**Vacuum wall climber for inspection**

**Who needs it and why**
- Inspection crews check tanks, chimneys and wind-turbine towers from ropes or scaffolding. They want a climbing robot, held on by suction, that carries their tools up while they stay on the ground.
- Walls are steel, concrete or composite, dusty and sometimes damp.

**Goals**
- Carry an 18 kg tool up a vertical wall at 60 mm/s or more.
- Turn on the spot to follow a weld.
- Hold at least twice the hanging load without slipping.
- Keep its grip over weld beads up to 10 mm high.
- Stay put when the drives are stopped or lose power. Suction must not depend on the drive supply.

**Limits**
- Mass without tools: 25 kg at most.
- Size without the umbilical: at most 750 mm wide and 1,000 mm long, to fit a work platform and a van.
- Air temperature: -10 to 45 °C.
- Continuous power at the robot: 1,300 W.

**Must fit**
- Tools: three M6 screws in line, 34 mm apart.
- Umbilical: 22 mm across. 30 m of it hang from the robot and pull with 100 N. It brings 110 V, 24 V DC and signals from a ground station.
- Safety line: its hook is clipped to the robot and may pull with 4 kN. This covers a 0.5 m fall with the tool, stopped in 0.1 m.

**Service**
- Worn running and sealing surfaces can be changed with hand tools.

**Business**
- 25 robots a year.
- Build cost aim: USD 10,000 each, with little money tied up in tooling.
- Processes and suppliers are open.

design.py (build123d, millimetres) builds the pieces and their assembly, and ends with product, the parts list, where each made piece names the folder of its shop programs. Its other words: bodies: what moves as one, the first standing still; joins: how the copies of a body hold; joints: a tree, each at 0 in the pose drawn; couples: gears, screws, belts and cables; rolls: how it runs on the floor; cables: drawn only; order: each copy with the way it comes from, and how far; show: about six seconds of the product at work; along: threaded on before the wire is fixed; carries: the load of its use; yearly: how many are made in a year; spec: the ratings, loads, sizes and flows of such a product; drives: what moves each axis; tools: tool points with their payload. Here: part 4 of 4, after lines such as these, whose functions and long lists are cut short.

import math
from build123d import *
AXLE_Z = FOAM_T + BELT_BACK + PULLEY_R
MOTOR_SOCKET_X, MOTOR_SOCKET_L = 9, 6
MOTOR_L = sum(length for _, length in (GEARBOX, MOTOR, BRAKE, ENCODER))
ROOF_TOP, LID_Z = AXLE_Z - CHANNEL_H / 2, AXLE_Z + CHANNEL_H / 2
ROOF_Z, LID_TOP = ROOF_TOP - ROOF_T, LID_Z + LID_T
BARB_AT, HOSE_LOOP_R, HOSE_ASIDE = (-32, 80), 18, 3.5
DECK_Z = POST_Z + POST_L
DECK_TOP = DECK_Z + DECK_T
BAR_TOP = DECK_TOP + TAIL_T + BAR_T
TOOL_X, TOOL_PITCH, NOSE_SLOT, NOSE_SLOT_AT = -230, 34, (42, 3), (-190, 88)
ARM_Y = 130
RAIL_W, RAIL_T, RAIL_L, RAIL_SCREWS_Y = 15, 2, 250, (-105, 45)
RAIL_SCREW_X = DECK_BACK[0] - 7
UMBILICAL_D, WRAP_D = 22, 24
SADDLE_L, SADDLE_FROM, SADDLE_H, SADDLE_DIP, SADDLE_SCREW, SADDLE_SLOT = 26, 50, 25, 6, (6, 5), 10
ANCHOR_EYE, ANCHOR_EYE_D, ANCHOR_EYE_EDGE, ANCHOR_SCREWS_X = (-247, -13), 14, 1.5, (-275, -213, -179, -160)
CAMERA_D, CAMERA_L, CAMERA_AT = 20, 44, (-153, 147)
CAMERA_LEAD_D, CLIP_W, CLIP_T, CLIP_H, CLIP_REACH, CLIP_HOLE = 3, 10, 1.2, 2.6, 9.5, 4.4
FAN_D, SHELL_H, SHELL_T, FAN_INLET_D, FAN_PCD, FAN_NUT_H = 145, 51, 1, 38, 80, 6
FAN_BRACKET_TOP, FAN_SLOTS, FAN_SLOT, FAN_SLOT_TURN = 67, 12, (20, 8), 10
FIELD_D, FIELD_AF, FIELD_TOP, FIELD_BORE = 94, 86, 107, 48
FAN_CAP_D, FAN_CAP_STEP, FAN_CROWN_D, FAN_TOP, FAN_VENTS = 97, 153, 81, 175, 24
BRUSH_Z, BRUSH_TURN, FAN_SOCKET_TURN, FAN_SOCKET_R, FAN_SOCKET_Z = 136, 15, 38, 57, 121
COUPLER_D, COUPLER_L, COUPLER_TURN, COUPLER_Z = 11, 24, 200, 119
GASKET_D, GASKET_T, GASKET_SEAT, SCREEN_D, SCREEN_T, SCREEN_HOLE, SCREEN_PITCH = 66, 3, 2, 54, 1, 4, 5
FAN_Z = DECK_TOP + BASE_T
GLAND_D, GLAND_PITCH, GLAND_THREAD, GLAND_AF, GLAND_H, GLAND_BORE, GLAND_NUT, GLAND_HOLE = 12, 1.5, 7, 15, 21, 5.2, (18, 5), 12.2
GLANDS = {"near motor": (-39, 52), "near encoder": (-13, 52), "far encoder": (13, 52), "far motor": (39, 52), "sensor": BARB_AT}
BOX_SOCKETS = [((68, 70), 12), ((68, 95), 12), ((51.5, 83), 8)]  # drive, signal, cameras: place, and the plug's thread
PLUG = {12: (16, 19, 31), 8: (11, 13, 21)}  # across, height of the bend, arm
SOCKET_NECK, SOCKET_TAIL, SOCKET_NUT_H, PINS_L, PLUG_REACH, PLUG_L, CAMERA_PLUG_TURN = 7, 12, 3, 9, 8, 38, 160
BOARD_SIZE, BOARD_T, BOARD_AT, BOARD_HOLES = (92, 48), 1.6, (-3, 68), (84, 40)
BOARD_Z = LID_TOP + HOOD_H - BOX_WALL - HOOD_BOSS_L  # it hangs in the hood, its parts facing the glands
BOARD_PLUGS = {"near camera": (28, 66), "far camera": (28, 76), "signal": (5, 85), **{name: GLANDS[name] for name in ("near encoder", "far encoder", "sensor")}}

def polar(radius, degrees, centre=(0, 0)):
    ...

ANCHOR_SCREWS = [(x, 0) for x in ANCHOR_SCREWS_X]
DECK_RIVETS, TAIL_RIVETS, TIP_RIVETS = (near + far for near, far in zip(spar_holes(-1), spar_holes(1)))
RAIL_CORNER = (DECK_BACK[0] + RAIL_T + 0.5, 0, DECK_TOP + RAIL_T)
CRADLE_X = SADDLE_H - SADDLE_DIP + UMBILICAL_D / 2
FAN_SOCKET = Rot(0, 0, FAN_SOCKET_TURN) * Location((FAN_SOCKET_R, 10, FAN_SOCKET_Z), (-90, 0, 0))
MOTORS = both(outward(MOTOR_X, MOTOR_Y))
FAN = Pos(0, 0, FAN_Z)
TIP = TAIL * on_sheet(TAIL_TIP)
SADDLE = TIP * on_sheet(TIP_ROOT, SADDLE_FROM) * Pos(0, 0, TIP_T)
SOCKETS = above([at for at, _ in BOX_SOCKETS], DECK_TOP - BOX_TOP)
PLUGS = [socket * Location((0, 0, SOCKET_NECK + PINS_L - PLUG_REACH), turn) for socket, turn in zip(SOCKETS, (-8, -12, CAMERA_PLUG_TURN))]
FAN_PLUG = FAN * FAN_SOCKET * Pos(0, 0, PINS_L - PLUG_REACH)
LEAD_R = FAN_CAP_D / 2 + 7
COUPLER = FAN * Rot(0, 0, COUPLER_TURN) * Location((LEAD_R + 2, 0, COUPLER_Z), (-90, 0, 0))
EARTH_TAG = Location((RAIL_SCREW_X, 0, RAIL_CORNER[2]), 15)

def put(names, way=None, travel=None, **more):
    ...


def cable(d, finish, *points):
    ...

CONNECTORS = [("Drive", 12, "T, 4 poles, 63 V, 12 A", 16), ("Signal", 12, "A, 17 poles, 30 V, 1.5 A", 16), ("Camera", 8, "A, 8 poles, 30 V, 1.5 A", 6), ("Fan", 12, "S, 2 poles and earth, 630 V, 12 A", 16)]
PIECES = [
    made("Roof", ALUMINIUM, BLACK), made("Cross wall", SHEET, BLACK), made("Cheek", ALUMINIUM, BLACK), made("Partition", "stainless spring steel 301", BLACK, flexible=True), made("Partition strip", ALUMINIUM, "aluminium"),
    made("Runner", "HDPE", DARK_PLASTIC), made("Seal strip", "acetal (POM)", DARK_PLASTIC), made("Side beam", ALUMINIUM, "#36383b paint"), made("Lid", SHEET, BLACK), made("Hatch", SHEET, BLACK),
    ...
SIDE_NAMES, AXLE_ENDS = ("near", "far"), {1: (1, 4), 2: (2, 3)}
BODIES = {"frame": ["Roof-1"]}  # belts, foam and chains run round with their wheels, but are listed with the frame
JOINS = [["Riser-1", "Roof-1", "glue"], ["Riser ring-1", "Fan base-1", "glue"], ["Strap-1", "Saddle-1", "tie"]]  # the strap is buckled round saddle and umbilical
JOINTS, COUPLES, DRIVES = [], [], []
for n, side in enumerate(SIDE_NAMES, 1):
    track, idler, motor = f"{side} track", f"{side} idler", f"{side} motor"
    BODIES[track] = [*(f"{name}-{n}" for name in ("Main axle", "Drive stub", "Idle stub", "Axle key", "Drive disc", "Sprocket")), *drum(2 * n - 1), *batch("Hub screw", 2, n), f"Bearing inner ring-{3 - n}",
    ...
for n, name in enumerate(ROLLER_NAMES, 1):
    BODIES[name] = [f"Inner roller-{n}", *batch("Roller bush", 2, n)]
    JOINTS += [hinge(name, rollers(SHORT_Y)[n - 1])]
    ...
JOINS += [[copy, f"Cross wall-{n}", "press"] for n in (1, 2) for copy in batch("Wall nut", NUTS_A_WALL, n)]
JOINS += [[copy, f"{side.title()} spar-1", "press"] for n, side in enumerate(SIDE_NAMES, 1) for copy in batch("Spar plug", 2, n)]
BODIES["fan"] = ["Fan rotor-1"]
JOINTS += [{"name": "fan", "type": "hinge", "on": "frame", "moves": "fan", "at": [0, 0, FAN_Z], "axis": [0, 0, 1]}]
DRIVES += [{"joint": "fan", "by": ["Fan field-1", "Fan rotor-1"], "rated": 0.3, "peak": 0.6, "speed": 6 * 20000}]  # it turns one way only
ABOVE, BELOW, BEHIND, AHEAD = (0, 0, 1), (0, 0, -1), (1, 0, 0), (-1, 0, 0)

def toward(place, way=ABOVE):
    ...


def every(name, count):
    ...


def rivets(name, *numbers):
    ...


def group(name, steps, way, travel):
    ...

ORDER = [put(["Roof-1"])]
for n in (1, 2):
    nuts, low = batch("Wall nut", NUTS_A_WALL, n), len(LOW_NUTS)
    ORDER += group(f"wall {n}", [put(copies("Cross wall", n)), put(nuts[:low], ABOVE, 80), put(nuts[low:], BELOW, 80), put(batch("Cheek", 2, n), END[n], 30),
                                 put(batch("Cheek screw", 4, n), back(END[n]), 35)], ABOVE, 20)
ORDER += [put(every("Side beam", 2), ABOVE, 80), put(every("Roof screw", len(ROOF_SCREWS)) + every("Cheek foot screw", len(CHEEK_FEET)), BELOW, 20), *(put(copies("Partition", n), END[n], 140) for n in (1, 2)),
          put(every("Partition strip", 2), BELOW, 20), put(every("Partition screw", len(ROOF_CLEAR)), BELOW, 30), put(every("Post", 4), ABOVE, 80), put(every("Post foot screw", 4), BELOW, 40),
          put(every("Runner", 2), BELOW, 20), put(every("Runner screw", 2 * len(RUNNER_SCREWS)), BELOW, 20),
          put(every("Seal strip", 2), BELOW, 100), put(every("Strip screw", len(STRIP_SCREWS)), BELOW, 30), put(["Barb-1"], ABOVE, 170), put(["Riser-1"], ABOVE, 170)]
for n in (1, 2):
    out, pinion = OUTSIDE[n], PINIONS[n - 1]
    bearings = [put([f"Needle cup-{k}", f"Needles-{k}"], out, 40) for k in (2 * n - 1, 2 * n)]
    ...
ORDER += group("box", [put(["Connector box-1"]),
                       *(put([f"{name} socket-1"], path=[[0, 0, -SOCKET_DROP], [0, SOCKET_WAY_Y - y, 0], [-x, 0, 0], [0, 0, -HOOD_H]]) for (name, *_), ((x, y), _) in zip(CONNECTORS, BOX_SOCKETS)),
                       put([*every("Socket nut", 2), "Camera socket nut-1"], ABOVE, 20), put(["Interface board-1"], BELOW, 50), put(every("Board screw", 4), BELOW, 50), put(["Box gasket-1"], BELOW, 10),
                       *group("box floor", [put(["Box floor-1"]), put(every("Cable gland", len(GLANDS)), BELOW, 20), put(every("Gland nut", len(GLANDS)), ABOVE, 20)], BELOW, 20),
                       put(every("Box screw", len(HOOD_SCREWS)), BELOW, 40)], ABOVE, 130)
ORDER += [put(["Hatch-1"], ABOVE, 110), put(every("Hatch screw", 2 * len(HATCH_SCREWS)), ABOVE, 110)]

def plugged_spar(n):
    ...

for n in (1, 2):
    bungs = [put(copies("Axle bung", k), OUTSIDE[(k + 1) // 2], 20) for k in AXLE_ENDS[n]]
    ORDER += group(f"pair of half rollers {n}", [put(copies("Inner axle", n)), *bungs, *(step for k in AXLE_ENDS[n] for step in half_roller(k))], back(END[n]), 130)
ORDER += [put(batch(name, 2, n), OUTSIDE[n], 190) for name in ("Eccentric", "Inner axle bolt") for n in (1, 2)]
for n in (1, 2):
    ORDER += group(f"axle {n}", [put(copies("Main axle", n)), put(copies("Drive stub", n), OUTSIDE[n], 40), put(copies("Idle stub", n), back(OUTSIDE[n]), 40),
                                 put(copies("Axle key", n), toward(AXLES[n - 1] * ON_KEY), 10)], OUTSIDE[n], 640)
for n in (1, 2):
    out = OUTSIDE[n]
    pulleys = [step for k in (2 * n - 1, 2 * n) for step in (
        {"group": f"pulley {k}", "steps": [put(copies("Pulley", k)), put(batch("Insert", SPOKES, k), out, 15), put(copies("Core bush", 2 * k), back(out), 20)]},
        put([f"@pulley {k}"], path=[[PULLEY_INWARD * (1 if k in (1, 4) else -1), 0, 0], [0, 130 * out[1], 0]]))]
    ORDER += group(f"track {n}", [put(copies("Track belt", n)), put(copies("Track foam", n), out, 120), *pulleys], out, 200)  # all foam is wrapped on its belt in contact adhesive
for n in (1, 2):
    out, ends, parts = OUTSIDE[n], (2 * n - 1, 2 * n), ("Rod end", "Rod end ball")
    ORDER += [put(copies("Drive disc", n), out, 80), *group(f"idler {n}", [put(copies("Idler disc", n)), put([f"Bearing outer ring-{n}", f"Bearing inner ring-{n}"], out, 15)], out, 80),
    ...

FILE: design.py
ORDER += group("deck", [
    put(["Deck-1"]), put(["Anchor-1"], BELOW, 10), put(every("Anchor screw", len(ANCHOR_SCREWS)), ABOVE, 20),
    *plugged_spar(1), *plugged_spar(2), *(put(rivets("Deck rivet", n), ABOVE, 300) for n, _ in enumerate(DECK_RIVETS, 1)),
    *group("fan base", [put(["Fan base-1"]), put(["Riser ring-1"], BELOW, 20)], ABOVE, 300), put(["Inlet screen-1"], ABOVE, 300), put(["Fan gasket-1"], ABOVE, 300),
    put([f"Fan {name}-1" for name in ("shell", "bracket", "diffuser", "field", "bridge", "cap", "rotor")] + [copy for name in ("coil", "bearing", "clip") for copy in every(f"Fan {name}", 2)], ABOVE, 300),
    put(every("Fan screw", 3), BELOW, 50), put(["Edge rail-1"], ABOVE, 300), put([*every("Lead clip", 2), "Earth tag-1"], ABOVE, 300), put([*every("Rail screw", 2), "Earth screw-1"], ABOVE, 300),
    put(["Tail-1"], ABOVE, 300), *(put(rivets("Tail rivet", n), toward(place), 300) for n, place in enumerate(TAIL_RIVETS, 1)),
    *group("tip", [put(["Tip bracket-1"]), put(["Saddle-1"], toward(SADDLE), 40), put(every("Tapping screw", 2), toward(SADDLE, BELOW), 30)], toward(TIP, BEHIND), 100),
    *(put(rivets("Tip rivet", n), toward(place), 100) for n, place in enumerate(TIP_RIVETS, 1)),
    put(every("Clamp bar", 2), ABOVE, 350), put(every("Bar screw", 8), ABOVE, 350), put([*every("Deck nut", 10), "Earth nut-1"], BELOW, 50),
    put(every("Camera", 2), ABOVE, 350), put(every("Camera cap", 2), ABOVE, 350), put(every("Cap screw", 4), ABOVE, 350)], ABOVE, 60)
ORDER += [put(every("Post screw", 4), ABOVE, 350), put([f"{name} plug-1" for name, *_ in CONNECTORS[:3]], ABOVE, 350), put(["Fan plug-1"], toward(FAN_SOCKET), 40),
          put(["Earth coupler-1"], ABOVE, 250), put(["Strap-1"], in_place="tied")]

# Supply, all from the ground station through the umbilical; the stop button there cuts the drives and drops the brakes' release line, and leaves suction, vacuum reading and cameras on:
#   drives, 2 x 28 V (24 at the motors), 5.2 A rated, from two reversing drivers that give 8 A for 10 s and then fall back to 5.2 (I2t), each behind a 5 A thermal breaker:
#     drive lead 4 x 1.5 mm2, Drive plug and socket, then a pair to each gearmotor
#   auxiliary, 28 V (24 at the board), 1 A: signal lead, Signal plug and socket, board J1, fuse F1; Q1 releases both brakes through J2 and J3 while the station holds the release line high
#   that line runs through the thermal switches in both windings (J2 and J3, pins 7 and 8) and carries 6 mA; if one opens, the brakes drop, and the station, missing that current, cuts both drivers
#   5 V, 0.5 A, from U1 on the board: encoders (J2, J3; line driver U2), cameras (J4, J5, Camera socket and plug), vacuum sensor U3
#   the vacuum reading and each video go down a twisted pair with a return of their own, which carries no supply current, to differential inputs
#   fan, 110 V, 9 A, from a phase controller behind a 12 A fuse, a residual-current breaker and its own guarded switch: fan lead 3 x 1.5 mm2, Fan plug
#   earth: a green lead to the vacuum motor's frame, a yellow-green one to the Earth screw; from the deck it goes on to tail, bars, posts and chassis through faces left bare of paint
CRADLE = SADDLE * Pos(CRADLE_X, 0, SADDLE_L / 2)
WRAP_START, WRAP_END = [(392, 0, 411), (-0.68, 0, -0.73)], [(190, 38, 263), (-0.84, 0.24, -0.48)]


def on_axis(place, z, way=ABOVE):
    return [tuple(round(v, 1) for v in (place * Pos(0, 0, z)).position), toward(place, way)]


def on_board(name, way=ABOVE, height=4):
    return [(*BOARD_PLUGS[name], BOARD_Z - BOARD_T - height), way]


def through_gland(name):
    return [[(*GLANDS[name], z), BELOW] for z in (LID_Z + GLAND_THREAD, LID_Z - GLAND_H)]


def by_cap(degrees, z, r=LEAD_R):
    return *polar(r, degrees), FAN_Z + z


def motor_socket(n, way):
    return on_axis(MOTORS[n - 1] * Pos(way * MOTOR_SOCKET_X, 0), -MOTOR_L - MOTOR_SOCKET_L)


def plug_end(n, way=BELOW):
    _, bend, arm = PLUG[BOX_SOCKETS[n][1]]
    return on_axis(PLUGS[n] * Location((0, 0, bend), (0, 90, 0)), arm, way)


def from_camera(side):
    """Down from the camera, and along the clamp bar's inner edge."""
    y, z = side * (ARM_Y - CAMERA_LEAD_D / 2 - 0.5), DECK_TOP + CAMERA_LEAD_D / 2 + 0.5
    return [[(CAMERA_AT[0] + CAMERA_L / 2, side * CAMERA_AT[1], BAR_TOP + CAMERA_D / 2), BEHIND], (-105, side * 131, BAR_TOP + 6), *([(x, y, z), BEHIND] for x in (-75, -35))]


def from_socket(n, x, y, aside=0):
    """Down the box's tower, and into the hood at that place."""
    return [on_axis(SOCKETS[n] * Pos(0, aside), -SOCKET_TAIL, BELOW), [(x, y, BOARD_Z - 5), BELOW]]


def hose_loop():
    """One turn of slack between the sensor's gland and the barb; its two ends pass beside each other."""
    (x, y), z, r = BARB_AT, AXLE_Z - 1, HOSE_LOOP_R
    return [[(x - HOSE_ASIDE, y, z), (-0.28, 0, -0.96)], [(x - 2 * HOSE_ASIDE, y + r, z - r), (0, 1, 0)], [(x, y + 2 * r, z), (0.28, 0, 0.96)],
            [(x + 2 * HOSE_ASIDE, y + r, z + r), (0, -1, 0)], [(x + HOSE_ASIDE, y, z), (-0.28, 0, -0.96)]]


def in_clip(y):
    return [(RAIL_SCREW_X - CLIP_REACH, y, RAIL_CORNER[2] + CLIP_T + CAMERA_LEAD_D / 2), (0, 1, 0)]


CABLES = [
    cable(UMBILICAL_D, "#c9ccd0 plastic", [(642, -14, 509), (-0.7, 0.24, 0.67)], on_axis(CRADLE, -SADDLE_L / 2), on_axis(CRADLE, SADDLE_L / 2), (454, 0, 475), WRAP_START),
    cable(WRAP_D, "#2b2926 plastic", WRAP_START, (312, 12, 349), (250, 25, 306), WRAP_END),
    cable(7, "black rubber", WRAP_END, plug_end(0)),
    cable(7, "black rubber", WRAP_END, (148, 68, 247), plug_end(1)),
    cable(8, "black rubber", WRAP_END, (140, 52, 256), (80, 82, 264), (20, 116, 276), (-18, 122, 305), (-12, 100, 340), on_axis(FAN_PLUG, PLUG_L, BELOW)),
    cable(3.5, "#b9bf3a plastic", (365, 0, 395), (334, -7, 371), (308, -3, 345), (280, 8, 316), (240, 30, 285), (185, 42, 250), (143, 32, 238), on_axis(EARTH_TAG * Location((0, 0, 3.2), (0, 90, 0)), 22, BELOW)),
    cable(4, "#d9d9d2 plastic", on_axis(FAN * FAN_SOCKET, -20, BELOW), by_cap(-12, 120, LEAD_R + 6), by_cap(-42, 114), by_cap(-69, 106), by_cap(-96, 103), by_cap(-122, 106), by_cap(-145, 110, LEAD_R - 6)),
    cable(4, "black rubber", [by_cap(FAN_SOCKET_TURN, FAN_SOCKET_Z + 11, FAN_SOCKET_R), ABOVE], by_cap(25, 154, 57), by_cap(2, 163, 54), by_cap(-20, 163, FAN_CROWN_D / 2 - 2)),
    cable(4, "#2f8a5a plastic", WRAP_END, (140, 48, 262), (80, 74, 273), (15, 94, 286), by_cap(130, 92, 76), by_cap(165, 113, 61), on_axis(COUPLER, -COUPLER_L / 2), on_axis(COUPLER, COUPLER_L / 2),
          by_cap(232, 117, 60), by_cap(247, 108, 56), by_cap(256, 94, FIELD_D / 2)),
    cable(CAMERA_LEAD_D, "black rubber", *from_camera(1), (2, 110, DECK_TOP + 12), plug_end(2)),
    cable(CAMERA_LEAD_D, "black rubber", *from_camera(-1), [(58, 2 - ARM_Y, DECK_TOP + 2), BEHIND], *(in_clip(y + way * CLIP_W / 2) for y in RAIL_SCREWS_Y for way in (-1, 1)),
          [(66, 56, DECK_TOP + 3), AHEAD], (42, 68, DECK_TOP + 3), (14, 80, DECK_TOP + 8), (12, 94, DECK_TOP + 15), plug_end(2)),
    # Inside the box
    cable(4.5, "dark grey plastic", *from_socket(1, 68, 92), [(48, 88, 141), AHEAD], [(24, 86, 141), AHEAD], on_board("signal")),
    cable(CAMERA_LEAD_D, "black rubber", *from_socket(2, 52, 82, 1.5), [(40, 79, 147), (-0.97, -0.24, 0)], on_board("far camera")),
    cable(CAMERA_LEAD_D, "black rubber", *from_socket(2, 52, 74, -1.5), [(40, 70, 147), (-0.95, -0.32, 0)], on_board("near camera")),
    # Through its glands; their slack lets the box be lifted, to reach the gearmotors' plugs and the barb
    cable(3.8, "black rubber", *from_socket(0, 68, 70, 2), [(48, 64, 141), AHEAD], [(10, 62, 143), AHEAD], [(-24, 58, 150), (-0.93, -0.37, 0)], *through_gland("near motor"),
          [(-42, 30, 86), (0, -1, 0)], [(-42, -20, 86), (0, -1, 0)], motor_socket(1, -1)),
    cable(3.8, "black rubber", on_axis(SOCKETS[0] * Pos(0, -2), -SOCKET_TAIL, BELOW), [(60, 64, 172), (-0.2, -0.2, -0.96)], *through_gland("far motor"),
          [(47, 28, 74), (0, -1, 0)], [(47, 2, 88), ABOVE], [(42, 22, 102), (-0.3, 0.95, 0)], motor_socket(2, -1)),
    cable(3.5, "dark grey plastic", on_board("near encoder", BELOW), *through_gland("near encoder"), (-24, 36, 92), [(-33, 0, 92), (0, -1, 0)], motor_socket(1, 1)),
    cable(3.5, "dark grey plastic", on_board("far encoder", BELOW), *through_gland("far encoder"), (22, 42, 78), [(34, 10, 68), (0, -1, 0)], [(34, -8, 82), ABOVE], [(32, 10, 96), (-0.3, 0.95, 0)],
          (12, 40, 94), motor_socket(2, 1)),
    cable(5, "clear", on_board("sensor", BELOW, 9), *through_gland("sensor"), *hose_loop(), [(*BARB_AT, ROOF_TOP + 18), BELOW]),
]

product = {
    "name": "Vacuum wall climber", "yearly": 25,
    "pieces": {name: entry for piece in PIECES for name, entry in piece.items()},
    "bodies": BODIES, "joins": JOINS, "joints": JOINTS, "couples": COUPLES, "drives": DRIVES, "order": ORDER, "cables": CABLES,
    "rolls": {"along": [-1, 0, 0], "wheels": [[f"{side} track", f"Pulley-{2 * n - 1}"] for n, side in enumerate(SIDE_NAMES, 1)], "driven_by": "near track"},
    "tools": [{"on": "Deck-1", "at": [TOOL_X, 0, DECK_TOP], "payload_kg": 18}],
    "show": [{"move": {"fan": 720}, "seconds": 0.6}, {"move": {"near track": -360, "fan": 5400}, "seconds": 4.3, "steady": True}, {"move": {"near track": -240, "fan": 7200}, "seconds": 1.5, "steady": True}],
    "carries": [{"on": ["Deck-1"], "newtons": 230}],
    "spec": {"grams": 20000, "volts": 110, "watts": 1300,
             "loads": [*({"joint": drive["joint"], "newton_metres": drive["peak"]} for drive in DRIVES[:2]), {"on": "Saddle-1", "newtons": 100, "way": [1, 0, 0]},  # 30 m of umbilical hang from the saddle
                       {"on": "Anchor-1", "newtons": 4000, "way": [-1, 0, 0], "at": [ANCHOR_EYE[0], 0, DECK_Z + ANCHOR_EYE[1]]}],  # a fall of 0.5 m with the tool, stopped in 0.1 m
             # 0.2 bar below the air outside
             "flows": [{"of": "air", "bar": 0.2, "in": [0, 0, ROOF_Z + 2], "out": [*polar(FAN_D / 2 - 1.5, FAN_SLOT_TURN), FAN_Z + SHELL_H + 2 + FAN_SLOT[1] / 2], "bore": SCREEN_HOLE - 0.5}]},
}
